**Background**
Freestyle pilots fly small quadcopters through video goggles and crash them often. A dealer wants a bare frame kit for 5 inch propellers. Buyers add their own motors, electronics, cameras and battery, and repair the frame at the field.

**Goals**
- 220 mm between diagonally opposite motors. The 127 mm propellers pass each other by at least 5 mm.
- At least 80° of the flight camera's forward view, seen from above, is free of propellers.
- The kit weighs at most 200 g.
- One broken arm can be changed with hex keys, leaving the other arms and the boards in place.
- The flight camera tilts from 0 to 40°.
- The battery socket is fixed to the frame, and its angle can be set over at least 25°.
- Flight boards up to 18 mm high fit inside.

**Constraints**
- Take-off mass is about 750 g, with 15 N of thrust per motor. That includes a 250 g battery on top and a 160 g action camera, both at 8 g.
- Handling and knocks: 50 N pull on the battery socket, 100 N on the action camera's pivot lengthwise or sideways, and 200 N on the nose from ahead.
- Motors: M3 holes on 16 or 19 mm circles.
- Flight boards: 30.5 or 20 mm square, M3.
- Video transmitter: 20 mm square, M3, or 25.5 mm square, M1.6. Its antenna has an SMA socket.
- Flight camera: 19 or 20 mm wide, M2 side screws, reaching up to 10 mm behind them.
- Action camera: standard two-finger foot with an M5 thumb screw.
- Battery lead: XT60, with 12 AWG wires (4.5 mm each) inside the frame.
- Volume is 800 kits a year. Works cost is at most €60 a kit, and tooling at most €1,000 in all.
- The maker is a small routing and milling shop. It cannot cut carbon- or glass-fibre sheet.

**Design reasoning**

**What the flying asks for**

Four motors at 15 N lift 750 g at 60 / 0.75 = 80 m/s², or 8 g. The battery then presses on its deck with 20 N and the action camera with 13 N. These are small loads. Crashes and hands set most sections, and the arms will be the part that breaks.

**Where the rotors stand**

With 220 mm fixed, only the arms' angle is free. I take 37.5° from the cross axis, which puts the motors 174.5 mm apart across and 133.9 mm lengthwise. The propellers pass by 6.9 mm.

| Choice | Alternative | Why it loses |
|---|---|---|
| Arms at 37.5° | 45°, a square X | Leaves 63° of view between the propellers; 37.5° leaves 94° |
| | 35° | 220 × sin 35° = 126.2 mm, so the propellers overlap |
| Four separate arms | One cross-shaped plate | One broken arm scraps the plate and strips the frame |
| 6 mm phenolic arms | 6 mm aluminium | 9 cm³ an arm adds about 47 g, giving 215 g in all |
| | 4 mm aluminium | Stiffer, but 15 g heavier, bends for good at about the same 130 N, and 3,200 milled arms a year cost more |
| Wedge and key at the roots | Two screws alone | Hole play lets the motor swing about 1.8 mm each way |
| Rear posts that also carry the socket | Standoffs plus a separate bracket frame | More pieces for the same two places |

**Arms made to be replaced**

Each arm is 8.7 mm wide at its waist and 6 mm thick. Bending peaks about 55 mm from the motor, where the arm is 10 mm wide: 15 N × 55 mm / 60 mm³ = 14 MPa. Phenolic laminate bears about 120 MPa, so an arm breaks at roughly 130 N on the motor. That is ample for thrust and modest for a crash, which is why quick replacement matters.

The holes run straight through and both faces are chamfered alike, so an arm works either way up. One shape serves all four corners, which helps the cost and means one spare fits anywhere. Four radial slots take both motor circles.

**Holding the roots without play**

The roots lie between a 3 mm bottom plate and a 2 mm clamping plate. Each has an M3 screw into a standoff and an M3 board screw into a press nut. The screws clamp but do not locate well, because their holes are only 9.8 mm apart.

An aluminium key therefore stands between the roots, with a 30° dovetail fore and aft. On each side a wedge presses two roots inward. At 0.6 N m its M3 screw pulls about 0.6 / (0.2 × 0.003) = 1,000 N, or 500 N a root. The dovetail flank answers with 500 / cos 30° = 580 N and draws the root on to the key's cross bar with 290 N. The force closes within wedge, root and key, so the arm screws do not carry it. Key and wedges are 5.8 mm thick, so that the plates grip the 6 mm arms. Laminate can vary by more than that 0.2 mm, so the arms' sheet must be gauged and kept above 5.8 mm.

**Nose and flight camera**

Two milled cage halves guard the camera. The front bar is 4.5 × 3.2 mm over a 15 mm opening. Even as a simply supported beam it sees 200 × 15.3 / 4 / 7.7 = 100 MPa, against 275 MPa yield. Horns on each half overlap the plates' front edges, 0.2 to 0.3 mm clear of them. The screws have only 0.1 mm of play, so they take a knock first and the horns back them up once they give.

The camera hangs in rubber grommets in two cheeks. The inner flanges stand 18 mm apart, so a 19 mm camera squeezes each by 0.5 mm, and that squeeze holds the tilt. The cheeks slide 2 mm each way.

**Socket, leads and transmitter**

The XT60 panel plug sits between two brackets, each clamped to a rear post by two M2 screws. The upper screw is the pivot. The lower runs in an arc slot whose ends stop the tilt at 6° and 38° of lean. A 50 N pull acts 6 mm off the pivot, giving 0.3 N m. I estimate 0.5 N m of friction. If it slips, the slot ends hold.

The leads pass between the posts, are tied to the deck, and run under the transmitter between two rails. The channel is 9.6 × 5 mm for two 4.5 mm wires. The rails carry M3 threads for one transmitter pattern and clear M1.6 holes for the other. The tail cap has a 6.5 mm hole for the antenna's SMA socket; a grommet fills it until then.

**Roof and action camera**

The 2 mm top plate stands 23 mm above the deck. A 1.6 mm strap under it and the 1.2 mm flanges of the press nuts leave 20.2 mm for boards. The battery bends it to about 20 N × 50 mm / 4 / 14.7 mm³ = 17 MPa.

A mould for the camera mount would break the €1,000 tooling limit, so the mount is sintered nylon on four brass inserts. A 100 N lengthwise push at the pivot pulls about 45 N on an insert, a sideways one about 38 N.

**Pieces and how they are made**

| Pieces | Material | Process |
|---|---|---|
| 4 arms; bottom, clamping and top plates; 2 cheeks | Phenolic laminate, 6; 3, 2, 2; 2 mm | Routed, turned over for the second chamfer |
| Tail cap | Phenolic laminate, 2 mm | Routed in one set-up |
| 2 cage halves, 2 posts, 2 tail brackets | Aluminium 6061-T6 | Milled from 10 or 12 mm plate in three or four set-ups |
| Key, 2 wedges, 2 rails | Aluminium 6061-T6 | Milled from plate; cross holes drilled in a jig |
| 4 standoffs | Aluminium 6061-T6 | Turned from 5.5 mm hexagon bar |
| Action camera mount | PA12 | Sintered |
| Battery pad | Rubber, 3 mm | Laser engraved and cut |
| 4 landing pads | Foam, 8 mm | Cut on a steel-rule die |

Routing asks for rounded inside corners; the deck windows have at least 1.1 mm. Bought parts are the plug, straps, grommets, nuts, inserts and screws. Most screws have a locking patch. The board screws take liquid threadlocker at the nut, because a patch at the tip would sit far above it.

**Building and mending**

1. Lay the bottom plate on the heads of the arm screws. Add the key, the arms and the clamping plate with its nuts and rails.
2. Run on the standoffs and board screws finger-tight, draw up the wedges, then tighten the screws.
3. Add the cage halves with their cheeks, then the finished tail, which sets both posts square.
4. Close with the top plate, then add pads and straps.

To change an arm, hold the board's nut at that corner, draw the arm's two screws from below (three where 20 mm boards are fitted), slacken or remove that side's wedge, and slide the arm out. The other arms keep their screws.

**Check against the brief**

- Wheelbase 220 mm and propeller gap 6.9 mm: met.
- View free of propellers: met, 94° with the camera slid right back.
- Mass: met, 168 g.
- Arm change: not shown with hex keys alone. The other arms stay and the boards keep their other screws, but only the buyer's nuts hold the boards down, and the nut on a drawn screw must be held. It needs a captive nut, or the dealer must allow a spanner; reaching the nuts from the side is to be tested.
- Camera tilt: met (0 to 45°) for a camera on one screw a side, with the cheeks in the middle or forward; a second screw a side fixes the angle. The rear corners of a 20 mm high camera reaching 10 mm behind its screws swing at √(10² + 10²) = 14.1 mm. The cages' feet and rails begin only 11.5 mm below and 12 mm above the tilt axis, so their inner edges are cut away to 14.5 mm. With the cheeks right back, 2 mm of that room is lost and a camera may reach only 7.5 mm. The brief asks for no slide, so that end is kept for shorter cameras.
- Socket angle: met, 32°. Its hold under 50 N is to be tested.
- Board height: met, 20.2 mm.
- Thrust: met at 14 MPa. The motor rises about 2 mm at full thrust, so the effect on the gyro is to be tested.
- Battery load: met at 17 MPa of about 120.
- Action camera at 8 g: met, 13 N × 31 mm / 4 / 18 mm³ = 6 MPa in the top plate.
- 100 N on the action camera's pivot: inserts and top plate to be tested. A push higher on the camera loads both harder.
- 200 N on the nose: the bar holds; its joints are to be tested.
- Interfaces: met; 20 mm boards and the transmitter need screws of their own, which the kit does not hold.
- Cost: not costed. One arm shape, sheet parts and a mount without a mould serve it. The €60 a kit and the €1,000 for die and jigs must both be worked out before release.
- Sheet the shop can cut: met if the laminate is ordered in a paper or cotton grade.

Two weak spots remain. A hard crash breaks an arm at about 130 N. The top plate's countersinks come within 0.5 mm of its edge, at the front standoffs, so those screws get only 0.5 N m; the plate must widen there if tightening cracks it.

design.py (build123d, millimetres) builds the pieces and their assembly, and ends with product, the parts list, where each made piece names the folder of its shop programs. Its other words: bodies: what moves as one, the first standing still; joins: how the copies of a body hold; joints: a tree, each at 0 in the pose drawn; holds_by: the pair that keeps a setting, or hand, or load; flexible: thin and springy; stops: copies that meet at the end of a range; order: each copy with the way it comes from, and how far; show: about six seconds of the product at work; hosted: borne by the machine named in part_of; part_of: the larger machine; in_place: wound, tied or threaded where it sits; carries: the load of its use; yearly: how many are made in a year; spec: the ratings, loads, sizes and flows of such a product. Part 1 of 2:

FILE: design.py
"""5 inch FPV freestyle frame kit, 220 mm wheelbase. The nose points to -y;"left" is the craft's left, +x."""

import math

from build123d import *


# Outlines are lists of corners (x, y, radius); a "half" outline is mirrored about its centre line.

# ---- Decks, from the floor up
FOOT_T = 8
BOTTOM_T = 3
ARM_T = 6
CLAMP_T = 2
STANDOFF_H = 23
TOP_T = 2
Z_ARM = FOOT_T
Z_BOTTOM = Z_ARM - BOTTOM_T
Z_CLAMP = Z_ARM + ARM_T
Z_DECK = Z_CLAMP + CLAMP_T
Z_TOP = Z_DECK + STANDOFF_H
Z_ROOF = Z_TOP + TOP_T
EDGE = 0.3  # chamfer on brackets, and on both faces of the cheeks and of the decks, round which straps and leads run

# ---- Holes and their patterns
M5, M3, M2_5, M2 = 5, 3, 2.5, 2
PITCH = {M3: 0.5, M2_5: 0.45, M2: 0.4}
M3_CLEAR, M2_5_CLEAR, M2_CLEAR, M1_6_CLEAR = 3.2, 2.7, 2.2, 1.8
SINK_D = 5.6  # 90 degree countersinks of the top plate, for small heads, which are tightened to 0.5 N m
STACK = 30.5  # flight controller pattern 30.5 x 30.5, M3
MINI_STACK = 20  # flight controller and transmitter pattern 20 x 20, M3
VTX = 25.5  # transmitter pattern 25.5 x 25.5, M1.6
VTX_Y = 50
STANDOFF_AT = (14.5, 25)
NOSE_AT = (12.5, -68)
NOSE_PITCH = 12  # between the two screws on top of a cage half
POST_AT = (9.5, 70.5)

# ---- Arm, along x from the frame's centre
WHEELBASE = 220
MOTOR_R = WHEELBASE / 2
ARM_ANGLE = 37.5  # from the cross axis
ARM_EDGE = 0.4
MOTOR_BORE = 7.5
MOTOR_PATTERN = (16, 19)  # M3 motor bases, between opposite holes
MOTOR_PAD = [(-7.3, 11.6, 4), (0, 9.7, 14), (7.3, 11.6, 4), (14, 6, 15)]  # one side, from the motor's axis
ARM_TIP = (24.3, 0, 3.8)
TIP_WINDOW = [(7.3, 0, 1.3), (11.3, -4.5, 1.3), (18.8, 0, 1.3), (11.3, 4.5, 1.3)]
ARM_OUTER = [(51, -2.9, 110), (77, -3.5, 130), (94.5, -6.1, 18)]
ARM_INNER = [(93.3, 5.2, 18), (63, 5, 190)]
ARM_LOBE = [(19.3, 28.3, 5), (12, 29, 4)]  # round the standoff screw, in the frame's axes

# ---- Arm lock: the wedge's nose presses two roots inward, and the key's dovetail draws each on to the cross bar, so that no screw takes the force
LOCK_T = 5.8  # a little under the arms, so that the plates grip the arms
KEY_HUB = (6, 10.5)  # half width and half length, at the dovetail's ends
KEY_FLARE = 30  # each flank of the dovetail, from the long axis
KEY_ARM = (14, 3.2)  # the cross bar ends 1 short of the wedge, which bears on the arms alone
KEY_THREAD = 8
KEY_PEG = (3, 2, 7)  # diameter, length and distance from the centre: two pegs locate the key in the bottom plate
ROOT_KNEE = 21  # where the root's inner edge turns toward the lobe
WEDGE_X = 24  # outer face
WEDGE_HALF = 8.7
WEDGE_TAPER = 5  # each side, from the cross axis
WEDGE_PLAY = 0.15  # at each side
WEDGE_NOTCH = (3, 7)  # depth and width; the screw's head seats between the cutter's radii
WEDGE_NOTCH_R = 1.05
WEDGE_LENGTH = 9

# ---- Plates
WAIST = [(24.7, -14, 5), (23.3, 0, 60), (24.7, 14, 5)]
BOTTOM_NOSE = [(3, -62, 2.9), (3, -71.2, 2), (15.3, -71.2, 3), (14.5, -48, 150), (14.9, -34, 30)]
BOTTOM_REAR = [(17.7, 29.3, 4), (10.5, 29.3, 4), (6, 22, 5)]
BOTTOM_SLOT = (7, -52, -15)  # width, front end, rear end
BOTTOM_WINDOW = [(4.8, -48, 1.2), (9.8, -46.5, 1.5), (9.8, -57, 1.5), (6, -57, 1.2)]
BOTTOM_TIE_HOLES = [(6.7, -34.5), (6.7, -67.5)]
CLAMP_NOSE = [(5.5, -11.5, 4), (11, -28.9, 3.2), (17.6, -28.9, 3.6)]
CLAMP_TAIL = [(16.6, 30.5, 50), (14.3, 54, 90), (15.4, 68, 8), (12.3, 75.8, 3), (6.3, 75.8, 3), (3.5, 68.5, 3.5)]
CLAMP_WINDOW = (26, 9, 14, 3)  # centre, width, length, corner
CLAMP_TIE_SLOT = (4.6, 66, 3.2, 2.2)  # x, y, length, width: a pair for the cable tie that relieves the plug's solder cups
NUT_HOLE = 4.2
NUT_FLANGE = (5.5, 1.2)  # diameter and height of the press nuts
NUT_SHANK = 1.8
TOP_NOSE = [(9.5, -73), (16, -70.3)]  # the slanted tip of each prong
TOP_HALF = [(8.3, -63.5, 8), (*TOP_NOSE[0], 1.5), (*TOP_NOSE[1], 2.2), (17.8, -27, 100), (17.8, -18, 8), (15.5, -12, 8), (15.5, 18, 6),
            (18, 22.5, 4), (18, 27.5, 4), (14.7, 32.5, 8), (13.3, 74.3, 3.6), (6.6, 74.3, 3), (3, 65.6, 3.5)]
TOP_FRONT_WINDOW = [(3.2, -35.5, 1.1), (6.8, -28.5, 4), (6.3, -23.5, 5), (10, -18.5, 4), (10, -7.5, 1.2), (3.2, -18, 4)]
TOP_REAR_WINDOW = [(9.2, 68, 1.1), (3.5, 60.5, 2), (9.2, 51, 1.2)]
DECK_SLOT = (7.8, 5.5, 20, 4.5)  # x, y, length, width: a pair through top plate and battery pad
DECK_WINDOW = [(3.8, 19, 1.2), (3.8, 38, 2), (-3.8, 46, 1.2), (-3.8, 27, 2)]

# ---- Standoff
STANDOFF_AF = 5.5
STANDOFF_WAIST = 4.7
STANDOFF_HEX = 5.3  # length of each hexagon
STANDOFF_CONE = 1.7
STANDOFF_RIM = 6.5  # the cones and bevels run out just past the hexagon's corners
STANDOFF_FACE, STANDOFF_BEVEL = 5.3, 0.4
STANDOFF_THREAD = 7

# ---- Cage half: x from its inner face, y from its front screws, z from the bottom plate
CAGE_X = 8
CAGE_W = 7.5
CAGE_H = Z_TOP - Z_ARM
CAGE_FOOT = 3.5
CAGE_RAIL = 4
CAGE_WEB = 3
CAGE_BAR = 4.5  # width of the front bar
CAGE_HORN = -3.5  # the horns cover the plates' noses
CAGE_REAR = (9, 14.8)  # rear ends of foot and rail
CAGE_CORNER = 3
CAGE_TAPER = (-2, -5.5)  # where foot and rail narrow to the front bar
CAGE_OUTLINE = [(CAGE_REAR[1], CAGE_H, 0), (-2, CAGE_H, 0), (-2, CAGE_H + 2.4, 0), (-12.3, 29.5, 5), (-16.2, 21.5, 14), (-16.2, 9.3, 4),
                (CAGE_HORN, -BOTTOM_T, 0), (CAGE_HORN, 0, 0), (CAGE_REAR[0], 0, 0), (CAGE_REAR[0], 8.2, 6), (CAGE_REAR[1], 15, 5)]
CAGE_WINDOW = [(8, CAGE_H - CAGE_RAIL, 1.6), (-13, CAGE_H - CAGE_RAIL, 6), (-13, 11.7, 3), (-5.5, CAGE_FOOT, 1.6), (5.4, CAGE_FOOT, 1.6), (8, 11.5, 8)]
HORN_GAP = 0.2
CAGE_SWEEP = (14.5, 10.2)  # radius and half width of the room in which a 20 mm camera's corners swing; a step in the inner edges of foot and rail

# ---- Camera cheek: y and z from the middle between its two screws
CHEEK_AT = (-57, 25.7)
CHEEK_T = 2
CHEEK_PITCH = 8
CHEEK_TRAVEL = 2  # each way
CHEEK_OUTLINE = [(6.5, 6.6, 4), (-16.2, 6.6, 5), (-21.4, 0, 7), (-20.3, -6.3, 3.5), (6.5, -6.3, 4)]
CHEEK_WINDOW = [(-4.4, 4.2, 2.5), (-12.2, 4.2, 2), (-12.2, 0.2, 1.5), (-14.6, -1.3, 1.1), (-13.6, -3.7, 1.2), (-7.3, -3.7, 3), (-4.4, 0, 3)]
CAMERA_SEATS = [(-17.6, -2.7), (-15.4, 2.6)]  # a camera tilts about the first; the second only takes the upper screw of a camera that has two a side
CAMERA_W = 19  # micro FPV camera, 19 or 20 wide, reaching up to 10 behind its screws; the cheeks slide back only for a shorter one
GROMMET_D, GROMMET_NECK, GROMMET_OUT = 4.6, 3.2, 3
GROMMET_SQUEEZE = 0.5  # of each inner flange, by a 19 mm camera
GROMMET_IN = CAGE_X + CAGE_WEB - CAMERA_W / 2 + GROMMET_SQUEEZE

# ---- Transmitter rail, lengthwise: x from the centre line, y from the bay's middle
RAIL_H = 5
RAIL_GAP = 9.6  # between the two rails, where the 12 AWG battery pair (4.5 each) runs under the transmitter
RAIL_HALF = [(9.2, 6, 2), (12.6, 7.3, 2.6), (15, 11.3, 3), (15, 15, 2.2), (10, 15, 3), (7, 13, 3), (RAIL_GAP / 2, 7.5, 3)]
RAIL_SCREW = (7, 5)  # its own two M2 screws, which leave both transmitter patterns free

# ---- Tail post: x and y from its screws, z from the clamping plate
POST_R = 3
POST_LUG = 4
POST_THREAD = POST_LUG + 1  # through the lug and the radius behind it
POST_WEB = 3
POST_FRONT = 2.2  # front edge of the web
POST_REAR = 7.8
POST_WEB_X = POST_R - POST_WEB
POST_OUTLINE = [(-POST_R, 0, 0), (4.8, 0, 0), (POST_REAR, 3, 2), (POST_REAR, 15.5, 4), (3.8, STANDOFF_H, 0), (-POST_R, STANDOFF_H, 0)]

# ---- Tail: y and z from the plug's axis on the brackets' top, before it leans
TAIL_LEAN = 18
TAIL_RANGE = (-20, 12)  # back, forward
PIVOT_AT = (75.2, 29.5)
PIVOT_IN_TAIL = (-6, -13.3)
TAIL_SLOT_R = 8
BRACKET_X = POST_AT[0] + POST_R  # inner face
BRACKET_T = 2.5
BRACKET_SHOULDER = 1  # radius along the top of the outer face
BRACKET_HEAD = (10.2, 5.5)  # inner face and depth of the block
BRACKET_LIP = (8, 1.5)  # inner face and thickness
LIP_NOTCH = 3.4  # for the cap screw, open inward, so that the brackets settle to the posts' spacing
BRACKET_BLEND = 2
BRACKET_OUTLINE = [(-5.4, 0, 0.5), (6.8, 0, 2), (6.8, -11.2, 3), (1.6, -14.7, 4), (1, -23, 2.5), (-9, -25.6, 2.5), (-9, -12, 2), (-5.2, -7.3, 3)]
BRACKET_WINDOW = [((1.2, -8), 2.1), ((-2.3, -12.5), 1.05)]  # the two ends of a teardrop
EAR_POCKET = (8.5, 3.2)  # diameter and height of the round-ended pocket for the plug's ear
CAP_T = 2
CAP_HALF = [(14.2, -5.6, 2), (14.2, 6, 2.5), (5.9, 6, 3), (4.8, 15.2, 4.8)]
ANTENNA_Y = 10
ANTENNA_HOLE = 6.5  # takes an SMA bulkhead socket
ANTENNA_DOME = (10, 2, 2.4)  # diameter, height, bore

# ---- XT60E1-M panel plug: standard XT60 face, pins 7.2 apart, flange 27 long, M2.5 nuts 20.5 apart
XT60_BODY = (15.6, 8.1, 9)  # the last is the depth under the cap
XT60_WALL = 0.8
XT60_KEY = 2.2  # the two bevelled corners
XT60_MOUTH = 7.5
XT60_PITCH = 7.2
XT60_PIN = 3.5
XT60_CUP = (4.2, 4.5)
XT60_EARS = 20.5
XT60_FLANGE_T = 3
XT60_FLANGE = 27  # over its round ears
XT60_PLAY = 0.15

# ---- Action camera mount: GoPro three-prong standard, prongs 3, gaps 3.2, M5 bore
MOUNT_Y = -51
PRONG_T, PRONG_GAP, PRONG_R, PRONG_BORE = 3, 3.2, 7.5, 5.2
PRONG_AXIS = 11.5  # the camera's own prongs swing 0.4 clear of the floor
MOUNT_FLOOR = 3.6
PRONG_EDGE, PRONG_ROOT = 0.5, 0.5  # chamfer, and the radius at each root
MOUNT_BOSS = (0.9, 6.9)  # height and radius of the disc on the right, on which the camera's thumb screw bears
MOUNT_HALF, MOUNT_REAR = 9.1, 7.8  # sides and rear of plinth and sole
PLINTH_FRONT = (-5.3, 1.4)  # where the plinth's front corners begin, and their size
SOLE_T = 1
SOLE_NOSE = [(0, -12.8, 6), (MOUNT_HALF, -6.3, 2)]
NUT_BOSS = (6.8, 5.7)  # radii at the root and the face of the nut's boss, on the left
MOUNT_NUT = (8, 2.5)  # across flats and thickness of the captive thin nut, ISO 4035 M5
NUT_GRIP = 0.2  # by which its pocket is narrower
MOUNT_SCREWS = (4.6, 3.6)  # four, under the outer prongs
INSERT_D, INSERT_L = 4, 3
INSERT_ROOF = 3.3

# ---- Pads
PAD_T = 3
PAD_HALF = [(1.5, -17.2, 2), (14.7, -1, 3), (14.7, 19, 1), (9.8, 22.5, 2), (9.8, 27.5, 2), (14.7, 31, 1), (14, 44, 3), (4, 56, 3), (3.5, 62, 2)]
PAD_PITCH, PAD_LINES, PAD_MIDDLE = 1.5, 45, 22  # diamond grip pattern
PAD_GROOVE = (0.3, 0.3)  # width, depth
FOOT_SIZE = (29, 11, 4.5)
FOOT_AT = (85.3, 0.7)  # on the arm

# ---- Battery strap, stowed in two slack turns round the top plate; over a battery one tight turn lies under the plate. z from the plate's underside
STRAP_W, STRAP_T = 16, 1.6
STRAP_RIBS, STRAP_GROOVE = 7, 0.45  # the weave
STRAP_AT = [(0.4, -3, 0), (1.5, 36.8, -2)]  # x, y and how far it lies askew
STRAP_CROWN = (9.1, 37)  # height and radius of the inner turn's middle line; it bears on the pad's edge
STRAP_INNER_CURL = 30  # where it leaves the crown, in degrees, to run back along the plate's underside
STRAP_FAR_CURL = (15.5, 6.6)  # the same, and its radius; on this side it lies under the outer turn
STRAP_OUTER_CURL = (15, 7.5)
OUTER_R = 74  # crown of the outer turn
STRAP_CURL_END = 148  # degrees, where the hanging bight begins
STRAP_END = 21.5  # degrees past the crown
TAB_T = 0.8
STITCH = (3, 2.2, 0.5, 2.2)  # pitch, length, width, from the edge
BUCKLE_X, BUCKLE_WIRE, BUCKLE_H = 20, 1.6, 7  # it hangs beside the body, outside the boards and in a finger's reach

CARBON = "phenolic laminate"
ALLOY = "aluminium 6061-T6"
MOUNT_PLASTIC = "PA12"  # sintered nylon: tough, and about as strong across its layers as along them
ABOVE = (Align.CENTER, Align.CENTER, Align.MIN)
BELOW = (Align.CENTER, Align.CENTER, Align.MAX)


def outline(corners):
    """A face with rounded corners."""
    with BuildSketch() as shape:
        with BuildLine():
            FilletPolyline([c[:2] for c in corners], radius=[c[2] for c in corners], close=True)
        make_face()
    face = shape.face()
    return face if face.normal_at().Z > 0 else -face


def flipped(corners):
    return [(-x, *rest) for x, *rest in reversed(corners)]


def whole(half):
    return half + flipped(half)


def pair(x, y):
    return [(x, y), (-x, y)]


def four(x, y):
    return pair(x, y) + pair(x, -y)


def on_arm(x, y, *rest):
    """A point of the frame, in the axes of the rear left arm."""
    p = Vector(x, y).rotate(Axis.Z, -ARM_ANGLE)
    return (p.X, p.Y, *rest)


KEY_NECK = KEY_HUB[0] - (KEY_HUB[1] - KEY_ARM[1]) * math.tan(math.radians(KEY_FLARE))
KEY_PEGS = [(0, KEY_PEG[2]), (0, -KEY_PEG[2])]
WEDGE_NOSE = WEDGE_HALF - WEDGE_LENGTH * math.tan(math.radians(WEDGE_TAPER))
STANDOFF_HOLES = four(*STANDOFF_AT)
STACK_HOLES = four(STACK / 2, STACK / 2)
MINI_HOLES = four(MINI_STACK / 2, MINI_STACK / 2)
RAIL_HOLES = [(x, VTX_Y + y) for x, y in four(*RAIL_SCREW)]
VTX_M3_HOLES = [(x, VTX_Y + y) for x, y in MINI_HOLES]
VTX_M1_6_HOLES = [(x, VTX_Y + y) for x, y in four(VTX / 2, VTX / 2)]
END_HOLES = pair(*NOSE_AT) + pair(NOSE_AT[0], NOSE_AT[1] + NOSE_PITCH) + pair(*POST_AT)
TOP_HOLES = STANDOFF_HOLES + END_HOLES
MOUNT_HOLES = [(x, MOUNT_Y + y) for x, y in four(*MOUNT_SCREWS)]
ARM_HOLES = [on_arm(*p) for p in (STANDOFF_HOLES[0], STACK_HOLES[0], MINI_HOLES[0])]
CHEEK_SCREWS = [(CHEEK_AT[0], CHEEK_AT[1] + s * CHEEK_PITCH / 2) for s in (1, -1)]
TAIL_SCREWS = [PIVOT_AT, (PIVOT_AT[0], PIVOT_AT[1] - TAIL_SLOT_R)]
CAGE_HOLE_X = NOSE_AT[0] - CAGE_X
CAGE_WEB_HOLES = [(y - NOSE_AT[1], z - Z_ARM) for y, z in CHEEK_SCREWS]
POST_WEB_HOLES = [(y - POST_AT[1], z - Z_DECK) for y, z in TAIL_SCREWS]
CAMERA_AT = [(CHEEK_AT[0] + y, CHEEK_AT[1] + z) for y, z in CAMERA_SEATS]
RAIL_M2, RAIL_M3, RAIL_M1_6 = [[(x, y), (x, -y)] for x, y in (RAIL_SCREW, (MINI_STACK / 2, MINI_STACK / 2), (VTX / 2, VTX / 2))]
EAR_X = (XT60_FLANGE - XT60_BODY[1]) / 2  # centre of an ear's round end



def make_arm():
    pad = [(MOTOR_R + x, y, r) for x, y, r in [(x, -y, r) for x, y, r in MOTOR_PAD] + [ARM_TIP] + MOTOR_PAD[::-1]]
    shoulder = WEDGE_X - WEDGE_LENGTH
    root = [*ARM_LOBE, (KEY_HUB[0], ROOT_KNEE, 5), (*KEY_HUB, 2), (KEY_NECK, KEY_ARM[1], 2), (shoulder, KEY_ARM[1], 0.6),
            (shoulder, WEDGE_NOSE + WEDGE_PLAY, 1.6), (WEDGE_X, WEDGE_HALF + WEDGE_PLAY, 3)]
    with BuildPart() as arm:
        with BuildSketch():
            add(outline(ARM_OUTER + pad + ARM_INNER + [on_arm(*c) for c in root]))
        extrude(amount=ARM_T)
        chamfer(arm.edges().filter_by(Plane.XY), ARM_EDGE)
        with BuildSketch():
            with Locations((MOTOR_R, 0)):
                Circle(MOTOR_BORE / 2)
                add(outline(TIP_WINDOW))
                with PolarLocations(sum(MOTOR_PATTERN) / 4, 4, start_angle=45):
                    SlotCenterToCenter((MOTOR_PATTERN[1] - MOTOR_PATTERN[0]) / 2, M3_CLEAR)
            with Locations(ARM_HOLES):
                Circle(M3_CLEAR / 2)
        extrude(amount=ARM_T, mode=Mode.SUBTRACT)
    return arm.part


def make_bottom_plate():
    width, front, rear = BOTTOM_SLOT
    with BuildPart() as plate:
        with BuildSketch():
            add(outline(whole(BOTTOM_NOSE + WAIST + BOTTOM_REAR)))
        extrude(amount=BOTTOM_T)
        chamfer(plate.edges().filter_by(Plane.XY), EDGE)
        with BuildSketch():
            with Locations((0, (front + rear) / 2)):
                SlotOverall(rear - front, width, rotation=90)
            add([outline(BOTTOM_WINDOW), outline(flipped(BOTTOM_WINDOW))])
            with Locations(STANDOFF_HOLES + STACK_HOLES + MINI_HOLES + KEY_PEGS + pair(*NOSE_AT)):
                Circle(M3_CLEAR / 2)
            with Locations([p for at in BOTTOM_TIE_HOLES for p in pair(*at)]):
                Circle(M2_CLEAR / 2)
        extrude(amount=BOTTOM_T, mode=Mode.SUBTRACT)
    return plate.part


def make_clamping_plate():
    window_y, *window = CLAMP_WINDOW
    with BuildPart() as plate:
        with BuildSketch():
            add(outline(whole(CLAMP_NOSE + WAIST + CLAMP_TAIL)))
        extrude(amount=CLAMP_T)
        chamfer(plate.edges().filter_by(Plane.XY), EDGE)
        with BuildSketch():
            with Locations((0, window_y)):
                RectangleRounded(*window)
            with Locations(pair(*CLAMP_TIE_SLOT[:2])):
                SlotOverall(*CLAMP_TIE_SLOT[2:], rotation=90)
            with Locations(STANDOFF_HOLES + MINI_HOLES + VTX_M3_HOLES + pair(*POST_AT)):
                Circle(M3_CLEAR / 2)
            with Locations(RAIL_HOLES):
                Circle(M2_CLEAR / 2)
            with Locations(VTX_M1_6_HOLES):
                Circle(M1_6_CLEAR / 2)
            with Locations(STACK_HOLES):
                Circle(NUT_HOLE / 2)
        extrude(amount=CLAMP_T, mode=Mode.SUBTRACT)
    return plate.part


def deck_openings():
    """The openings that top plate and battery pad share."""
    x, y, length, width = DECK_SLOT
    with BuildSketch() as openings:
        with Locations(pair(x, y)):
            SlotOverall(length, width, rotation=90)
        add(outline(DECK_WINDOW))
    return openings.sketch


def make_top_plate():
    with BuildPart() as plate:
        with BuildSketch():
            add(outline(whole(TOP_HALF)))
        extrude(amount=TOP_T)
        chamfer(plate.edges().filter_by(Plane.XY), EDGE)
        with BuildSketch():
            for window in (TOP_FRONT_WINDOW, TOP_REAR_WINDOW):
                add([outline(window), outline(flipped(window))])
            add(deck_openings())
            with Locations(MOUNT_HOLES):
                Circle(M3_CLEAR / 2)
        extrude(amount=TOP_T, mode=Mode.SUBTRACT)
        with Locations([(x, y, TOP_T) for x, y in TOP_HOLES]):
            CounterSinkHole(M3_CLEAR / 2, SINK_D / 2, counter_sink_angle=90)
    return plate.part


def make_camera_cheek():
    with BuildPart() as cheek:
        with BuildSketch():
            add(outline(CHEEK_OUTLINE))
        extrude(amount=CHEEK_T)
        chamfer(cheek.edges().filter_by(Plane.XY), EDGE)
        with BuildSketch():
            add(outline(CHEEK_WINDOW))
            with GridLocations(0, CHEEK_PITCH, 1, 2):
                SlotOverall(2 * CHEEK_TRAVEL + M2, M2_CLEAR)
            with Locations(CAMERA_SEATS):
                Circle(GROMMET_NECK / 2)
        extrude(amount=CHEEK_T, mode=Mode.SUBTRACT)
    return cheek.part


def xt60_face(grow):
    """The XT60's keyed outline, grown all round."""
    w, d = XT60_BODY[0] / 2 + grow, XT60_BODY[1] / 2 + grow
    key = XT60_KEY + grow / 2
    return outline([(w, -d, 0.8), (w, d, 0.8), (key - w, d, 0.8), (-w, d - key, 0.8), (-w, key - d, 0.8), (key - w, -d, 0.8)])


def make_tail_cap():
    with BuildPart() as cap:
        with BuildSketch():
            add(outline(whole(CAP_HALF)))
        extrude(amount=CAP_T)
        chamfer(cap.edges().group_by(Axis.Z)[-1], EDGE)
        with BuildSketch():
            add(xt60_face(XT60_PLAY))
            with Locations(pair(XT60_EARS / 2, 0)):
                Circle(M2_5_CLEAR / 2)
            with Locations((0, ANTENNA_Y)):
                Circle(ANTENNA_HOLE / 2)
        extrude(amount=CAP_T, mode=Mode.SUBTRACT)
    return cap.part


# ======== Aluminium parts

def make_standoff():
    rim, face, bevel = STANDOFF_RIM / 2, STANDOFF_FACE / 2, STANDOFF_BEVEL
    waist, low, high = STANDOFF_WAIST / 2, STANDOFF_HEX, STANDOFF_H - STANDOFF_HEX
    with BuildPart() as standoff:
        with BuildSketch():
            RegularPolygon(STANDOFF_AF / 2, 6, major_radius=False)
        extrude(amount=STANDOFF_H)
        with BuildSketch(Plane.XZ):
            Polygon((0, 0), (face, 0), (rim, bevel), (rim, low), (waist, low + STANDOFF_CONE), (waist, high - STANDOFF_CONE), (rim, high),
                    (rim, STANDOFF_H - bevel), (face, STANDOFF_H), (0, STANDOFF_H), align=None)
        revolve(axis=Axis.Z, mode=Mode.INTERSECT)
        with Locations(Plane.XY.offset(STANDOFF_H), -Plane.XY):
            add(tapped_hole(M3, STANDOFF_THREAD), mode=Mode.SUBTRACT)
    return standoff.part


def tapped_hole(d, depth):
    """A blind thread from z = 0 down, with its core hole three pitches deeper and the drill's point."""
    core, floor = (d - PITCH[d]) / 2, -depth - 3 * PITCH[d]
    with BuildPart() as hole:
        with BuildSketch(Plane.XZ):
            Polygon((0, 0), (d / 2, 0), (d / 2, -depth), (core, -depth), (core, floor), (0, floor - core * math.tan(math.radians(20))), align=None)
        revolve(axis=Axis.Z)
    return hole.part


def make_centre_key():
    (hub_x, hub_y), (arm_x, arm_y) = KEY_HUB, KEY_ARM
    quarter = [(arm_x, arm_y, 0.5), (KEY_NECK, arm_y, 1.6), (hub_x, hub_y, 0.5)]
    with BuildPart() as key:
        with BuildSketch():
            add(outline(whole([(x, -y, r) for x, y, r in reversed(quarter)] + quarter)))
        extrude(amount=LOCK_T)
        with Locations(KEY_PEGS):
            Cylinder(KEY_PEG[0] / 2, KEY_PEG[1], align=BELOW)
        chamfer(key.edges().group_by(Axis.Z)[0], EDGE)
        with Locations([Plane((s * arm_x, 0, LOCK_T / 2), z_dir=(s, 0, 0)) for s in (1, -1)]):
            add(tapped_hole(M3, KEY_THREAD), mode=Mode.SUBTRACT)
    return key.part


def make_wedge():
    """Its outer face lies on x = 0."""
    depth, notch = WEDGE_NOTCH
    side = [(-depth, notch / 2, WEDGE_NOTCH_R), (0, notch / 2, 1), (0, WEDGE_HALF, 0.6), (-WEDGE_LENGTH, WEDGE_NOSE, 1.7)]
    with BuildPart() as wedge:
        with BuildSketch():
            add(outline(side + [(x, -y, r) for x, y, r in reversed(side)]))
        extrude(amount=LOCK_T)
        with Locations(Plane((0, 0, LOCK_T / 2), z_dir=(1, 0, 0))):
            Hole(M3_CLEAR / 2)
    return wedge.part


def horn_seat():
    """In plan: the room for the top plate's prong behind the upper horn."""
    (x0, y0), (x1, y1) = [(x - CAGE_X, y - NOSE_AT[1] - HORN_GAP) for x, y in TOP_NOSE]
    at = lambda x: (x, y0 + (y1 - y0) * (x - x0) / (x1 - x0), 0)
    return outline([at(-1), at(CAGE_W + 1), (CAGE_W + 1, CAGE_REAR[1], 0), (-1, CAGE_REAR[1], 0)])


def bar_relief():
    """In plan: what is taken from the inner side, so that the front bar stands clear of the lens."""
    bar_x, front = CAGE_W - CAGE_BAR, min(c[0] for c in CAGE_OUTLINE) - 1
    return outline([(0, CAGE_TAPER[0], 0), (bar_x, CAGE_TAPER[1], 2), (bar_x, front, 0), (0, front, 0)])


def camera_sweep():
    """From the side: the circle in which the camera's corners swing."""
    with BuildSketch() as circle:
        with Locations((CAMERA_AT[0][0] - NOSE_AT[1], CAMERA_AT[0][1] - Z_ARM)):
            Circle(CAGE_SWEEP[0])
    return circle.sketch


def rear_corner(y):
    """In plan: what the rounding takes from an outer rear corner at y."""
    with BuildSketch() as corner:
        with Locations((CAGE_W - CAGE_CORNER, y - CAGE_CORNER)):
            Rectangle(2 * CAGE_CORNER, 2 * CAGE_CORNER, align=Align.MIN)
            Circle(CAGE_CORNER, mode=Mode.SUBTRACT)
    return corner.sketch


def make_cage_left():
    with BuildPart() as cage:
        with BuildSketch(Plane.YZ):
            add(outline(CAGE_OUTLINE))
            add(outline(CAGE_WINDOW), mode=Mode.SUBTRACT)
        extrude(amount=CAGE_W)
        face = cage.faces().sort_by(Axis.X)[-1]
        chamfer([e for e in face.edges() if e.center().Y < CAGE_HORN - 0.1 or e in face.inner_wires()[0].edges()], EDGE)
        # Between foot and rail the rear of the ring thins to a web, on which the cheek slides.
        with Locations((CAGE_WEB, 0, CAGE_FOOT)):
            Box(CAGE_W, CAGE_REAR[1], CAGE_H - CAGE_RAIL - CAGE_FOOT, align=Align.MIN, mode=Mode.SUBTRACT)
        with BuildSketch():
            add(bar_relief())
        extrude(amount=2 * CAGE_H, both=True, mode=Mode.SUBTRACT)
        with BuildSketch(Plane.YZ):
            add(camera_sweep())
        extrude(amount=CAGE_SWEEP[1] - CAGE_X, mode=Mode.SUBTRACT)
        with BuildSketch(Plane.XY.offset(CAGE_H)):
            add(horn_seat())
        extrude(amount=2 * TOP_T, mode=Mode.SUBTRACT)
        for y, z, height in ((CAGE_REAR[0], 0, CAGE_FOOT), (CAGE_REAR[1], CAGE_H - CAGE_RAIL, CAGE_RAIL)):
            with BuildSketch(Plane.XY.offset(z)):
                add(rear_corner(y))
            extrude(amount=height, mode=Mode.SUBTRACT)
        with Locations([(CAGE_HOLE_X, y, CAGE_H) for y in (0, NOSE_PITCH)]):
            Cylinder(M3 / 2, CAGE_RAIL, align=BELOW, mode=Mode.SUBTRACT)
        with Locations((CAGE_HOLE_X, 0, 0)):
            Cylinder(M3 / 2, CAGE_FOOT, align=ABOVE, mode=Mode.SUBTRACT)
        with BuildSketch(Plane.YZ):
            with Locations(CAGE_WEB_HOLES):
                Circle(M2 / 2)
        extrude(amount=CAGE_WEB, mode=Mode.SUBTRACT)
    return cage.part


def make_cage_right():
    with BuildPart() as cage:
        add(make_cage_left())
        mirror(about=Plane.YZ, mode=Mode.REPLACE)
    return cage.part


def make_transmitter_rail():
    """A 20 x 20 transmitter screws into its M3 threads; a 25.5 x 25.5 one takes its own M1.6 screws from below, through deck and rail."""
    with BuildPart() as rail:
        with BuildSketch():
            add(outline(RAIL_HALF + [(x, -y, r) for x, y, r in reversed(RAIL_HALF)]))
            for centres, d in ((RAIL_M2, M2), (RAIL_M3, M3), (RAIL_M1_6, M1_6_CLEAR)):
                with Locations(centres):
                    Circle(d / 2, mode=Mode.SUBTRACT)
        extrude(amount=RAIL_H)
    return rail.part


def post_side():
    """From the side: a web with a lug at each end."""
    with BuildSketch() as side:
        add(outline(POST_OUTLINE))
        with Locations((POST_FRONT, STANDOFF_H / 2)):
            RectangleRounded(4 * POST_R, STANDOFF_H - 2 * POST_LUG, 1.6, align=(Align.MAX, Align.CENTER), mode=Mode.SUBTRACT)
    return side.sketch


def post_plan():
    """From above: the round lug, and the web behind it."""
    with BuildSketch() as plan:
        Circle(POST_R)
        with Locations((POST_WEB_X, 0)):
            Rectangle(POST_WEB, POST_REAR, align=Align.MIN)
        fillet(plan.vertices().filter_by(lambda v: abs(v.X - POST_WEB_X) < 0.01 and v.Y < POST_R), 1.6)
    return plan.sketch


def make_post_left():
    with BuildPart() as post:
        with BuildSketch(Plane.YZ):
            add(post_side())
            with Locations(POST_WEB_HOLES):
                Circle(M2 / 2, mode=Mode.SUBTRACT)
        extrude(amount=POST_R, both=True)
        with BuildSketch():
            add(post_plan())
        extrude(amount=STANDOFF_H, mode=Mode.INTERSECT)
        with Locations((POST_WEB_X, 0, STANDOFF_H / 2)):
            Box(2 * POST_R, 2 * POST_REAR, STANDOFF_H - 2 * POST_LUG, align=(Align.MAX, Align.CENTER, Align.CENTER), mode=Mode.SUBTRACT)
        with Locations(Plane.XY.offset(STANDOFF_H), -Plane.XY):
            Hole(M3 / 2, POST_THREAD)
    return post.part


def make_post_right():
    with BuildPart() as post:
        add(make_post_left())
        mirror(about=Plane.YZ, mode=Mode.REPLACE)
    return post.part


def make_bracket_left():
    (head_x, head_h), (lip_x, lip_t) = BRACKET_HEAD, BRACKET_LIP
    outer, low = BRACKET_X + BRACKET_T, min(c[1] for c in BRACKET_OUTLINE)
    # The slot's ends meet the clamp screw at the two ends of the tilt.
    spare = math.degrees((M2_CLEAR - M2) / 2 / TAIL_SLOT_R)
    with BuildPart() as bracket:
        with BuildSketch(Plane.YZ.offset(lip_x)):
            add(outline(BRACKET_OUTLINE))
        extrude(amount=outer - lip_x)
        chamfer(bracket.edges().group_by(Axis.X)[-1], EDGE)
        with BuildSketch(Plane.XZ):
            add(outline([(lip_x, -lip_t, 0), (head_x, -lip_t, 0), (head_x, -head_h, 0), (BRACKET_X, -head_h, BRACKET_BLEND), (BRACKET_X, low, 0), (lip_x, low, 0)]))
        extrude(amount=outer, both=True, mode=Mode.SUBTRACT)
        with BuildSketch(Plane.XZ):
            with Locations((outer - BRACKET_SHOULDER, -BRACKET_SHOULDER)):
                Rectangle(2 * BRACKET_SHOULDER, 2 * BRACKET_SHOULDER, align=Align.MIN)
                Circle(BRACKET_SHOULDER, mode=Mode.SUBTRACT)
        extrude(amount=outer, both=True, mode=Mode.SUBTRACT)
        with BuildSketch(Plane.XY.offset(-lip_t)):
            SlotCenterToCenter(2 * EAR_X, EAR_POCKET[0])
        extrude(amount=-EAR_POCKET[1], mode=Mode.SUBTRACT)
        with BuildSketch(Plane.YZ):
            add(teardrop(*BRACKET_WINDOW))
            with Locations(PIVOT_IN_TAIL):
                Circle(M2_CLEAR / 2)
            SlotArc(Edge.make_circle(TAIL_SLOT_R, Plane(PIVOT_IN_TAIL), TAIL_LEAN - 90 - TAIL_RANGE[1] + spare, TAIL_LEAN - 90 - TAIL_RANGE[0] - spare), M2_CLEAR)
        extrude(amount=outer, mode=Mode.SUBTRACT)
        Box(XT60_EARS + M2_5_CLEAR, LIP_NOTCH, lip_t, align=BELOW, mode=Mode.SUBTRACT)
    return bracket.part


def teardrop(big, small):
    (a, ra), (b, rb) = [(Vector(at), r) for at, r in (big, small)]
    turn = math.degrees(math.acos((ra - rb) / (b - a).length))
    sides = [(b - a).normalized().rotate(Axis.Z, s * turn) for s in (1, -1)]
    with BuildSketch() as drop:
        for at, r in ((a, ra), (b, rb)):
            with Locations(at):
                Circle(r)
        Polygon(a + sides[0] * ra, a + sides[1] * ra, b + sides[1] * rb, b + sides[0] * rb, align=None)
    return drop.sketch


def make_bracket_right():
    with BuildPart() as bracket:
        add(make_bracket_left())
        mirror(about=Plane.YZ, mode=Mode.REPLACE)
    return bracket.part


# ======== Mount and pads

def arch(radius):
    """A prong's side: upright edges under a half circle about the bore."""
    with BuildSketch() as side:
        Rectangle(2 * radius, PRONG_AXIS, align=(Align.CENTER, Align.MIN))
        with Locations((0, PRONG_AXIS)):
            Circle(radius)
    return side.sketch


def make_camera_mount():
    pitch = PRONG_T + PRONG_GAP
    half = pitch + PRONG_T / 2
    (front, corner), (nut_af, nut_t) = PLINTH_FRONT, MOUNT_NUT
    axis = Plane((0, 0, PRONG_AXIS), (0, 0, 1), (1, 0, 0))
    with BuildPart() as mount:
        for x in (-pitch, 0, pitch):
            with BuildSketch(Plane.YZ.offset(x - PRONG_T / 2)):
                add(arch(PRONG_R))
            extrude(amount=PRONG_T)
        chamfer(mount.edges().filter_by(Plane.YZ).filter_by(lambda e: e.center().Z > 1), PRONG_EDGE)
        # The floor between the prongs, bevelled at both ends, with a cove at each root.
        with BuildSketch(Plane.YZ):
            Polygon(*whole([(PRONG_R, 0), (PRONG_R, MOUNT_FLOOR - PRONG_EDGE), (PRONG_R - PRONG_EDGE, MOUNT_FLOOR)]), align=None)
        extrude(amount=pitch, both=True)
        with BuildSketch(Plane.XZ):
            with Locations(pair(pitch / 2, MOUNT_FLOOR)):
                Rectangle(PRONG_GAP, PRONG_ROOT, align=(Align.CENTER, Align.MIN))
                RectangleRounded(PRONG_GAP, PRONG_R, PRONG_ROOT, align=(Align.CENTER, Align.MIN), mode=Mode.SUBTRACT)
        extrude(amount=PRONG_R - PRONG_EDGE, both=True)
        with BuildSketch():
            Polygon(*whole([(MOUNT_HALF - corner, front - corner), (MOUNT_HALF, front), (MOUNT_HALF, MOUNT_REAR)]), align=None)
        extrude(amount=MOUNT_FLOOR - PRONG_EDGE)
        with BuildSketch():
            add(outline(SOLE_NOSE + whole([(MOUNT_HALF, MOUNT_REAR, 0)]) + flipped(SOLE_NOSE[1:])))
        extrude(amount=SOLE_T)
        with Locations(axis.offset(-half)):
            Cylinder(MOUNT_BOSS[1], MOUNT_BOSS[0], align=BELOW)
        with Locations(axis.offset(half)):
            Cone(*NUT_BOSS, MOUNT_HALF - half, align=ABOVE)
        with BuildSketch(axis.offset(MOUNT_HALF)):
            RegularPolygon((nut_af - NUT_GRIP) / 2, 6, major_radius=False)
        extrude(amount=-nut_t, mode=Mode.SUBTRACT)
        with Locations(axis.offset(MOUNT_HALF)):
            Cone(nut_af / 2, nut_af / 2 + EDGE, EDGE, align=BELOW, mode=Mode.SUBTRACT)
            Hole(PRONG_BORE / 2)
        # The insert holes end in a cone, which clears the screws' tips and lets the powder out.
        with Locations(four(*MOUNT_SCREWS)):
            Cylinder(INSERT_D / 2, INSERT_L, align=ABOVE, mode=Mode.SUBTRACT)
            with Locations((0, 0, INSERT_L)):
                Cone(INSERT_ROOF / 2, 0, INSERT_ROOF / 2, align=ABOVE, mode=Mode.SUBTRACT)
    return mount.part


def pad_face():
    with BuildSketch() as face:
        add(outline(whole(PAD_HALF)))
        add(deck_openings(), mode=Mode.SUBTRACT)
    return face.sketch


def make_battery_pad():
    width, depth = PAD_GROOVE
    with BuildPart() as pad:
        with BuildSketch():
            add(pad_face())
        extrude(amount=PAD_T)
        for turn in (45, -45):
            with Locations(Location((0, PAD_MIDDLE, PAD_T), turn)):
                with GridLocations(PAD_PITCH, 0, PAD_LINES, 1):
                    Box(width, PAD_LINES * PAD_PITCH, 2 * depth, mode=Mode.SUBTRACT)
    return pad.part


def make_landing_pad():
    with BuildPart() as pad:
        with BuildSketch():
            RectangleRounded(*FOOT_SIZE)
        extrude(amount=FOOT_T)
    return pad.part


# ======== Bought parts

OUTER_TOP = STRAP_CROWN[0] + STRAP_T + 0.05
CROWN_AXIS = Axis((0, 0, OUTER_TOP - OUTER_R), (0, 1, 0))
EYE_R = BUCKLE_WIRE / 2 + 1.3
EYE_Z = -STRAP_T - BUCKLE_WIRE / 2
TAB_START = -STRAP_OUTER_CURL[0]
STRAP_NOSE = STRAP_END - math.degrees(STRAP_W / 2 / OUTER_R)


def on_crown(angle, radius):
    """A plane that touches the strap's crown, so many degrees from its top toward +x."""
    out = Vector(0, 0, 1).rotate(Axis.Y, angle)
    return Plane(CROWN_AXIS.position + out * radius, Vector(1, 0, 0).rotate(Axis.Y, angle), out)


def strap_path():
    """The webbing's middle line in x and z, from the buckle to the top of the outer turn."""
    top, radius = STRAP_CROWN
    with BuildLine() as path:
        crown = JernArc((0, top), (-1, 0), radius, STRAP_INNER_CURL)
        curl = JernArc(crown @ 1, crown % 1, ((crown @ 1).Y + STRAP_T / 2) / (1 + math.cos(math.radians(STRAP_INNER_CURL))), 180 - STRAP_INNER_CURL)
        Line(curl @ 1, (BUCKLE_X, (curl @ 1).Y))
        crown = JernArc((0, top), (1, 0), OUTER_R - (OUTER_TOP - top), -STRAP_FAR_CURL[0])
        far = JernArc(crown @ 1, crown % 1, STRAP_FAR_CURL[1], STRAP_FAR_CURL[0] - STRAP_CURL_END)
        crown = JernArc((0, OUTER_TOP), (-1, 0), OUTER_R, STRAP_OUTER_CURL[0])
        near = JernArc(crown @ 1, crown % 1, STRAP_OUTER_CURL[1], STRAP_CURL_END - STRAP_OUTER_CURL[0])
        Spline(far @ 1, near @ 1, tangents=(far % 1, -(near % 1)))
    return path.wire()


def crown_band(radius, thickness, start):
    """A layer on the strap's crown from the angle start to the free end, which is rounded."""
    with BuildPart() as band:
        with BuildSketch(Plane(on_crown(start, radius).origin, (0, -1, 0), -on_crown(start, radius).x_dir)):
            Rectangle(STRAP_W, thickness, align=(Align.CENTER, Align.MIN))
        revolve(axis=CROWN_AXIS, revolution_arc=STRAP_END + 1 - start)
        with BuildSketch(on_crown(STRAP_NOSE, radius)):
            Rectangle(STRAP_W, 2 * STRAP_W, align=(Align.MIN, Align.CENTER))
            Circle(STRAP_W / 2 + 0.05, mode=Mode.SUBTRACT)
        extrude(amount=STRAP_W, both=True, mode=Mode.SUBTRACT)
    return band.part


def make_strap():
    with BuildPart() as strap:
        path = Plane.XZ * strap_path()
        with BuildSketch(Plane(path @ 0, (0, 1, 0), path % 0)):
            Rectangle(STRAP_W, STRAP_T)
            with Locations((0, STRAP_T / 2), (0, -STRAP_T / 2)):
                with GridLocations(STRAP_W / STRAP_RIBS, 0, STRAP_RIBS - 1, 1):
                    Rectangle(STRAP_GROOVE, STRAP_GROOVE, rotation=45, mode=Mode.SUBTRACT)
        sweep(path=path)
        add(crown_band(OUTER_R - STRAP_T / 2, STRAP_T, 0))
        with Locations(Plane((BUCKLE_X, 0, EYE_Z), z_dir=(0, 1, 0))):
            Cylinder(EYE_R, STRAP_W)
            Hole(BUCKLE_WIRE / 2)
    return strap.part


def make_strap_tab():
    inner = OUTER_R + STRAP_T / 2
    pitch, length, width, margin = STITCH
    along = lambda mm: math.degrees(mm / inner)
    top = lambda angle, y, turn: on_crown(angle, inner + TAB_T).location * Location((0, y), turn)
    row, first = STRAP_W / 2 - margin, TAB_START + along(margin)
    stitches = [top(first + (k + 0.7) * along(pitch), s * row, 0) for k in range(int((STRAP_NOSE - first) / along(pitch))) for s in (1, -1)]
    stitches += [top(first, (k - 1.5) * pitch, 90) for k in range(4)]
    stitches += [top(STRAP_NOSE + along(row * math.cos(math.radians(a))), row * math.sin(math.radians(a)), a + 90) for a in range(-75, 76, 30)]
    with BuildPart() as tab:
        add(crown_band(inner, TAB_T, TAB_START))
        with Locations(stitches):
            Box(length, width, TAB_T, mode=Mode.SUBTRACT)
    return tab.part


def make_strap_buckle():
    with BuildPart() as buckle:
        with BuildLine(Plane.YZ.offset(BUCKLE_X)) as ring:
            half = STRAP_W / 2 + 1.5 * BUCKLE_WIRE
            FilletPolyline((-half, EYE_Z), (half, EYE_Z), (half, EYE_Z - BUCKLE_H), (-half, EYE_Z - BUCKLE_H), radius=BUCKLE_WIRE, close=True)
        with BuildSketch(Plane(ring.wire() @ 0, z_dir=ring.wire() % 0)):
            Circle(BUCKLE_WIRE / 2)
        sweep(path=ring.wire())
    return buckle.part


def make_plug_housing():
    depth, lip_t = XT60_BODY[2], BRACKET_LIP[1]
    with BuildPart() as housing:
        with BuildSketch(Plane.XY.offset(-depth)):
            add(xt60_face(0))
        extrude(amount=depth + CAP_T)
        with BuildSketch(Plane.XY.offset(-lip_t)):
            SlotOverall(XT60_FLANGE, XT60_BODY[1])
            with Locations(pair(XT60_EARS / 2, 0)):
                Circle(M2_5 / 2, mode=Mode.SUBTRACT)
        extrude(amount=-XT60_FLANGE_T)
        with BuildSketch(Plane.XY.offset(CAP_T)):
            add(xt60_face(-XT60_WALL))
        extrude(amount=-XT60_MOUTH, mode=Mode.SUBTRACT)
        with Locations(pair(XT60_PITCH / 2, 0)):
            Hole(XT60_PIN / 2)
    return housing.part


def make_plug_pin():
    depth, (cup_d, cup_l), tip = XT60_BODY[2], XT60_CUP, CAP_T - 0.7
    with BuildPart() as pin:
        with Locations((0, 0, -depth)):
            Cylinder(XT60_PIN / 2, depth + tip, align=ABOVE)
            Cylinder(cup_d / 2, cup_l, align=BELOW)
        fillet(pin.edges().sort_by(Axis.Z)[-1], 1)
        with Locations((0, 0, tip)):
            for turn in (0, 90):
                Box(XT60_PIN + 1, 0.5, XT60_MOUTH - 2, rotation=(0, 0, turn), align=BELOW, mode=Mode.SUBTRACT)
        with Locations((0, 0, -depth - 1)):
            Cylinder(cup_d / 2 - 0.5, cup_l, align=BELOW, mode=Mode.SUBTRACT)
    return pin.part


def make_antenna_grommet():
    d, height, bore = ANTENNA_DOME
    neck, barb = ANTENNA_HOLE / 2, ANTENNA_HOLE / 2 + 0.7
    with BuildPart() as grommet:
        with BuildSketch(Plane.XZ):
            with BuildLine():
                Polyline((bore / 2, height), (bore / 2, -CAP_T - 1.5), (neck - 0.3, -CAP_T - 1.5), (barb, -CAP_T), (neck, -CAP_T), (neck, 0), (d / 2, 0), (d / 2, 0.4))
                TangentArc((bore / 2, height), (d / 2, 0.4), tangent=(1, -0.1))
            make_face()
        revolve(axis=Axis.Z)
    return grommet.part


def make_camera_grommet():
    """The cheek's outer face lies on z = 0."""
    with BuildPart() as grommet:
        Cylinder(GROMMET_D / 2, GROMMET_OUT, align=ABOVE)
        with Locations((0, 0, -CHEEK_T)):
            Cylinder(GROMMET_D / 2, GROMMET_IN, align=BELOW)
        rims = grommet.edges().filter_by(GeomType.CIRCLE).sort_by(Axis.Z)
        fillet([rims[0], rims[-1]], 0.5)
        Cylinder(GROMMET_NECK / 2, CHEEK_T, align=BELOW)
        Hole(M2 / 2 - 0.05)
    return grommet.part


def make_press_nut():
    with BuildPart() as nut:
        Cylinder(NUT_FLANGE[0] / 2, NUT_FLANGE[1], align=ABOVE)
        chamfer(nut.edges().sort_by(Axis.Z)[-1], 0.2)
        Cylinder(NUT_HOLE / 2 + 0.02, NUT_SHANK, align=BELOW)  # its straight knurl, 4.5 over the crests, cuts into the laminate; drawn plain
        Hole(M3 / 2)
    return nut.part


def make_insert():
    with BuildPart() as insert:
        Cylinder(INSERT_D / 2, INSERT_L, align=BELOW)
        Hole(M3 / 2)
    return insert.part


def make_mount_nut():
    af, thickness = MOUNT_NUT
    with BuildPart() as nut:
        with BuildSketch():
            RegularPolygon(af / 2, 6, major_radius=False)
        extrude(amount=thickness)
        with BuildSketch(Plane.XZ):
            Polygon((M5 / 2, 0), (af / 2, 0), (af / 2 + 1, 0.75), (af / 2 + 1, thickness - 0.75), (af / 2, thickness), (M5 / 2, thickness), align=None)
        revolve(axis=Axis.Z, mode=Mode.INTERSECT)
    return nut.part


def make_screw(d, length, head):
    """A socket screw: "cap" (ISO 4762), "slim" (a cap screw with a small head), "button" (ISO 7380) or "sunk" (90 degrees, small head)."""
    head_d, head_h, key = {"cap": {M2: (3.8, 2, 1.5), M3: (5.5, 3, 2.5)}, "slim": {M2_5: (3.8, 2.5, 1.5)}, "button": {M3: (5.7, 1.65, 2)}, "sunk": {M3: (SINK_D, 0, 2)}}[head][d]
    r, tip = head_d / 2, 0.12 * d
    with BuildPart() as screw:
        with BuildSketch(Plane.XZ):
            with BuildLine():
                shank = [(0, head_h), (0, -length), (d / 2 - tip, -length), (d / 2, tip - length)]
                if head == "sunk":
                    Polyline(*shank, (d / 2, d / 2 - r), (r, 0), close=True)
                elif head in ("cap", "slim"):
                    Polyline(*shank, (d / 2, 0), (r, 0), (r, 0.9 * head_h), (r - 0.1 * head_h, head_h), close=True)
                else:
                    Polyline((0.65 * key, head_h), *shank, (d / 2, 0), (r, 0), (r, 0.25))
                    RadiusArc((0.65 * key, head_h), (r, 0.25), r)
            make_face()
        revolve(axis=Axis.Z)
        with BuildSketch(Plane.XY.offset(head_h)):
            RegularPolygon(key / 2, 6, major_radius=False)
        extrude(amount=-0.55 * key, mode=Mode.SUBTRACT)
    return screw.part


# ======== Places

def facing(x, y, z, way):
    """A place whose z axis points along way."""
    return Plane((x, y, z), z_dir=way).location

UP, DOWN = (0, 0, 1), (0, 0, -1)
SIDES = (1, -1)
FLIP = Location((0, 0, ARM_T), (180, 0, 0))
ARM_TURNS = [(ARM_ANGLE, 1), (180 - ARM_ANGLE, -1), (180 + ARM_ANGLE, 1), (-ARM_ANGLE, -1)]  # -1: the arm lies turned over
TAIL = Location((0, *PIVOT_AT), (-TAIL_LEAN, 0, 0)) * Location((0, -PIVOT_IN_TAIL[0], -PIVOT_IN_TAIL[1]))
CHEEK_X = CAGE_X + CAGE_WEB
CHEEK_FACE = CHEEK_X + CHEEK_T
Z_LOCK = Z_ARM + LOCK_T / 2

# Screws: thread, length, head
SCREWS = {
    "Arm screw": (M3, 16, "button"),
    "Board screw": (M3, 30, "button"),
    "Deck screw": (M3, 6, "button"),
    "Rail screw": (M2, 6, "cap"),
    "Mount screw": (M3, 5, "button"),
    "Standoff screw": (M3, 8, "sunk"),
    "Top screw": (M3, 6, "sunk"),
    "Wedge screw": (M3, 12, "cap"),
    "Cap screw": (M2_5, 6, "slim"),  # the heads leave 16.7 for the battery's plug, which is 16 wide at most
    "Clamp screw": (M2, 5, "cap"),
    "Tail screw": (M2, 6, "cap"),
    "Camera screw": (M2, 8, "cap"),  # 1.5 in the camera as its head seats; the rest of a 2 mm thread squeezes the grommet
}

if __name__ == "__main__":
    arm, standoff, wedge, rail, cheek, foot = make_arm(), make_standoff(), make_wedge(), make_transmitter_rail(), make_camera_cheek(), make_landing_pad()
    strap, tab, buckle, pin = make_strap(), make_strap_tab(), make_strap_buckle(), make_plug_pin()
    grommet, nut, insert = make_camera_grommet(), make_press_nut(), make_insert()
    screw = {name: make_screw(*size) for name, size in SCREWS.items()}
    assembly = Compound(children=[
        Location((0, 0, Z_BOTTOM)) * make_bottom_plate(),  # Bottom plate-1
        *[Location((0, 0, Z_ARM), a) * (FLIP if s < 0 else Location()) * arm for a, s in ARM_TURNS],  # Arm
        Location((0, 0, Z_ARM)) * make_centre_key(),  # Centre key-1
        *[Location((s * WEDGE_X, 0, Z_ARM), 90 - 90 * s) * wedge for s in SIDES],  # Wedge
        Location((0, 0, Z_CLAMP)) * make_clamping_plate(),  # Clamping plate-1
        *[Location((x, y, Z_DECK), 22) * standoff for x, y in STANDOFF_HOLES],  # Standoff
        *[Location((0, VTX_Y, Z_DECK), 90 - 90 * s) * rail for s in SIDES],  # Transmitter rail
        Location((CAGE_X, NOSE_AT[1], Z_ARM)) * make_cage_left(),  # Left cage-1
        Location((-CAGE_X, NOSE_AT[1], Z_ARM)) * make_cage_right(),  # Right cage-1
        *[Plane.YZ.offset(x).location * Location(CHEEK_AT) * cheek for x in (CHEEK_X, -CHEEK_FACE)],  # Camera cheek
        *[facing(s * CHEEK_FACE, y, z, (s, 0, 0)) * grommet for s in SIDES for y, z in CAMERA_AT],  # Camera grommet
        Location((POST_AT[0], POST_AT[1], Z_DECK)) * make_post_left(),  # Left post-1
        Location((-POST_AT[0], POST_AT[1], Z_DECK)) * make_post_right(),  # Right post-1
        TAIL * make_bracket_left(),  # Left tail bracket-1
        TAIL * make_bracket_right(),  # Right tail bracket-1
        TAIL * make_tail_cap(),  # Tail cap-1
        TAIL * make_plug_housing(),  # Plug housing-1
        *[TAIL * Location(p) * pin for p in pair(XT60_PITCH / 2, 0)],  # Plug pin
        TAIL * Location((0, ANTENNA_Y, CAP_T)) * make_antenna_grommet(),  # Antenna grommet-1
        Location((0, 0, Z_TOP)) * make_top_plate(),  # Top plate-1
        Location((0, MOUNT_Y, Z_ROOF)) * make_camera_mount(),  # Action camera mount-1
        Location((0, 0, Z_ROOF)) * make_battery_pad(),  # Battery pad-1
        *[Location((0, 0, 0), a) * Location((FOOT_AT[0], s * FOOT_AT[1])) * foot for a, s in ARM_TURNS],  # Landing pad
        *[Location((x, y, Z_TOP), a) * strap for x, y, a in STRAP_AT],  # Strap
        *[Location((x, y, Z_TOP), a) * tab for x, y, a in STRAP_AT],  # Strap tab
        *[Location((x, y, Z_TOP), a) * buckle for x, y, a in STRAP_AT],  # Strap buckle
        *[Location((x, y, Z_DECK)) * nut for x, y in STACK_HOLES],  # Press nut
        *[facing(x, y, Z_ROOF, DOWN) * insert for x, y in MOUNT_HOLES],  # Insert
        Plane((MOUNT_HALF - MOUNT_NUT[1], MOUNT_Y, Z_ROOF + PRONG_AXIS), UP, (1, 0, 0)).location * make_mount_nut(),  # Mount nut-1
        *[facing(x, y, Z_BOTTOM, DOWN) * screw["Arm screw"] for x, y in STANDOFF_HOLES],  # Arm screw
        *[facing(x, y, Z_BOTTOM, DOWN) * screw["Board screw"] for x, y in STACK_HOLES],  # Board screw
        *[facing(x, y, Z_CLAMP, DOWN) * screw["Rail screw"] for x, y in RAIL_HOLES],  # Rail screw
        *[facing(x, y, Z_CLAMP, DOWN) * screw["Deck screw"] for x, y in pair(*POST_AT)],  # Deck screw
        *[facing(x, y, Z_BOTTOM, DOWN) * screw["Deck screw"] for x, y in pair(*NOSE_AT)],  # Deck screw
        *[facing(x, y, Z_TOP, DOWN) * screw["Mount screw"] for x, y in MOUNT_HOLES],  # Mount screw
        *[facing(x, y, Z_ROOF, UP) * screw["Standoff screw"] for x, y in STANDOFF_HOLES],  # Standoff screw
        *[facing(x, y, Z_ROOF, UP) * screw["Top screw"] for x, y in END_HOLES],  # Top screw
        *[facing(s * (WEDGE_X - WEDGE_NOTCH[0]), 0, Z_LOCK, (s, 0, 0)) * screw["Wedge screw"] for s in SIDES],  # Wedge screw
        *[TAIL * Location((x, y, CAP_T)) * screw["Cap screw"] for x, y in pair(XT60_EARS / 2, 0)],  # Cap screw
        *[facing(s * CHEEK_FACE, y, z, (s, 0, 0)) * screw["Clamp screw"] for s in SIDES for y, z in CHEEK_SCREWS],  # Clamp screw
        *[facing(s * (BRACKET_X + BRACKET_T), y, z, (s, 0, 0)) * screw["Tail screw"] for s in SIDES for y, z in TAIL_SCREWS],  # Tail screw
        *[facing(s * (CHEEK_FACE + GROMMET_OUT), y, z, (s, 0, 0)) * screw["Camera screw"] for s in SIDES for y, z in CAMERA_AT],  # Camera screw
    ])


def copies(name, *numbers):
    return [f"{name}-{n}" for n in numbers]


def thread(d, start, end, male=False):
    return {"male": male, "d": d, "pitch": PITCH[d], "from": list(start), "to": list(end)}


def put(names, way, travel):
    return {"put": names, "from": list(way), "travel": travel}


def carbon(folder):
    return {"folder": folder, "material": CARBON, "finish": "#3a3a42 plastic"}


def alloy(folder):
    return {"folder": folder, "material": ALLOY, "finish": "#e3a48f anodised"}


def bought_screw(d, length, head, lock="with thread lock patch"):
    """The frame shakes, so the screws come with a nylon locking patch, which bears being set again."""
    kind = {"cap": "ISO4762", "slim": "small-head socket cap screw", "button": "ISO7380", "sunk": "small-head countersunk socket screw"}[head]
    entry = {"bought": f"{kind} M{d}x{length} {lock}", "finish": "blackened steel"}
    if head in ("slim", "sunk"):
        start = (d - SINK_D) / 2 if head == "sunk" else 0
        entry.update(material="alloy steel 42CrMo4", grams=0.06 * length, threads=[thread(d, (0, 0, start), (0, 0, -length), male=True)])
    return entry


STRAP_UNIT = "hook-and-loop battery strap 16 x 220 with buckle and pull tab"
PLUG_UNIT = "XT60E1-M panel plug 30 A, 60 A peak"
X_WAY, Y_WAY = [1, 0, 0], [0, 1, 0]
CHEEKS = [("left", 1, 1), ("right", -1, 2)]
TAIL_UP = list(TAIL.z_axis.direction)

product = {
    "name": "5 inch FPV drone frame, 220 mm",
    "yearly": 800,
    "part_of": "5 inch FPV quadcopter",
    "pieces": {
        "Arm": carbon("arm"),
        "Bottom plate": carbon("bottom_plate"),
        "Clamping plate": carbon("clamping_plate"),
        "Top plate": carbon("top_plate"),
        "Camera cheek": carbon("camera_cheek"),
        "Tail cap": carbon("tail_cap"),
        "Standoff": alloy("standoff"),
        "Centre key": alloy("centre_key"),
        "Wedge": alloy("wedge"),
        "Transmitter rail": alloy("transmitter_rail"),
        "Left cage": alloy("cage_left"),
        "Right cage": alloy("cage_right"),
        "Left post": alloy("post_left"),
        "Right post": alloy("post_right"),
        "Left tail bracket": alloy("bracket_left"),
        "Right tail bracket": alloy("bracket_right"),
        "Action camera mount": {"folder": "camera_mount", "material": MOUNT_PLASTIC, "finish": "black plastic"},
        "Battery pad": {"folder": "battery_pad", "material": "rubber", "finish": "black rubber"},
        "Landing pad": {"folder": "landing_pad", "material": "foam", "finish": "black rubber"},
        "Strap": {"bought": STRAP_UNIT, "material": "fabric", "finish": "black fabric", "grams": 4, "flexible": True},
        "Strap tab": {"bought": STRAP_UNIT, "material": "leather", "finish": "#fa2850 plastic", "grams": 0.5},
        "Strap buckle": {"bought": STRAP_UNIT, "material": "mild steel S235", "finish": "chrome", "grams": 1},
        # The plug's two threads are steel nuts set in its ears
        "Plug housing": {"bought": PLUG_UNIT, "material": "PA6", "finish": "black plastic", "grams": 2,
                         "threads": [thread(M2_5, (x, y, -BRACKET_LIP[1]), (x, y, -BRACKET_LIP[1] - XT60_FLANGE_T)) for x, y in pair(XT60_EARS / 2, 0)]},
        "Plug pin": {"bought": PLUG_UNIT, "material": "brass C360", "finish": "gold", "grams": 1.2},
        "Antenna grommet": {"bought": "domed rubber grommet for a 6.5 mm hole, 2 mm panel", "material": "rubber", "finish": "black rubber", "grams": 0.2},
        "Camera grommet": {"bought": "M2 damping grommet for a 3.2 mm hole, 2 mm panel", "material": "silicone", "finish": "black rubber", "grams": 0.05},
        "Press nut": {"bought": "knurled press nut M3 for a 4.2 mm hole", "material": "mild steel S235", "finish": "blackened steel", "grams": 0.2, "threads": [thread(M3, (0, 0, NUT_FLANGE[1]), (0, 0, -NUT_SHANK))]},
        "Insert": {"bought": "INSERT M3x3"},
        "Mount nut": {"bought": "ISO4035 M5"},  # takes the action camera's own thumb screw
        **{name: bought_screw(*size) for name, size in SCREWS.items()},
        # A patch at the tip would end far above the press nut, so these take a drop of medium threadlocker at the nut.
        "Board screw": bought_screw(*SCREWS["Board screw"], "fully threaded"),
        "Camera screw": {**bought_screw(*SCREWS["Camera screw"]), "hosted": True},  # threads into the quadcopter's camera
    },
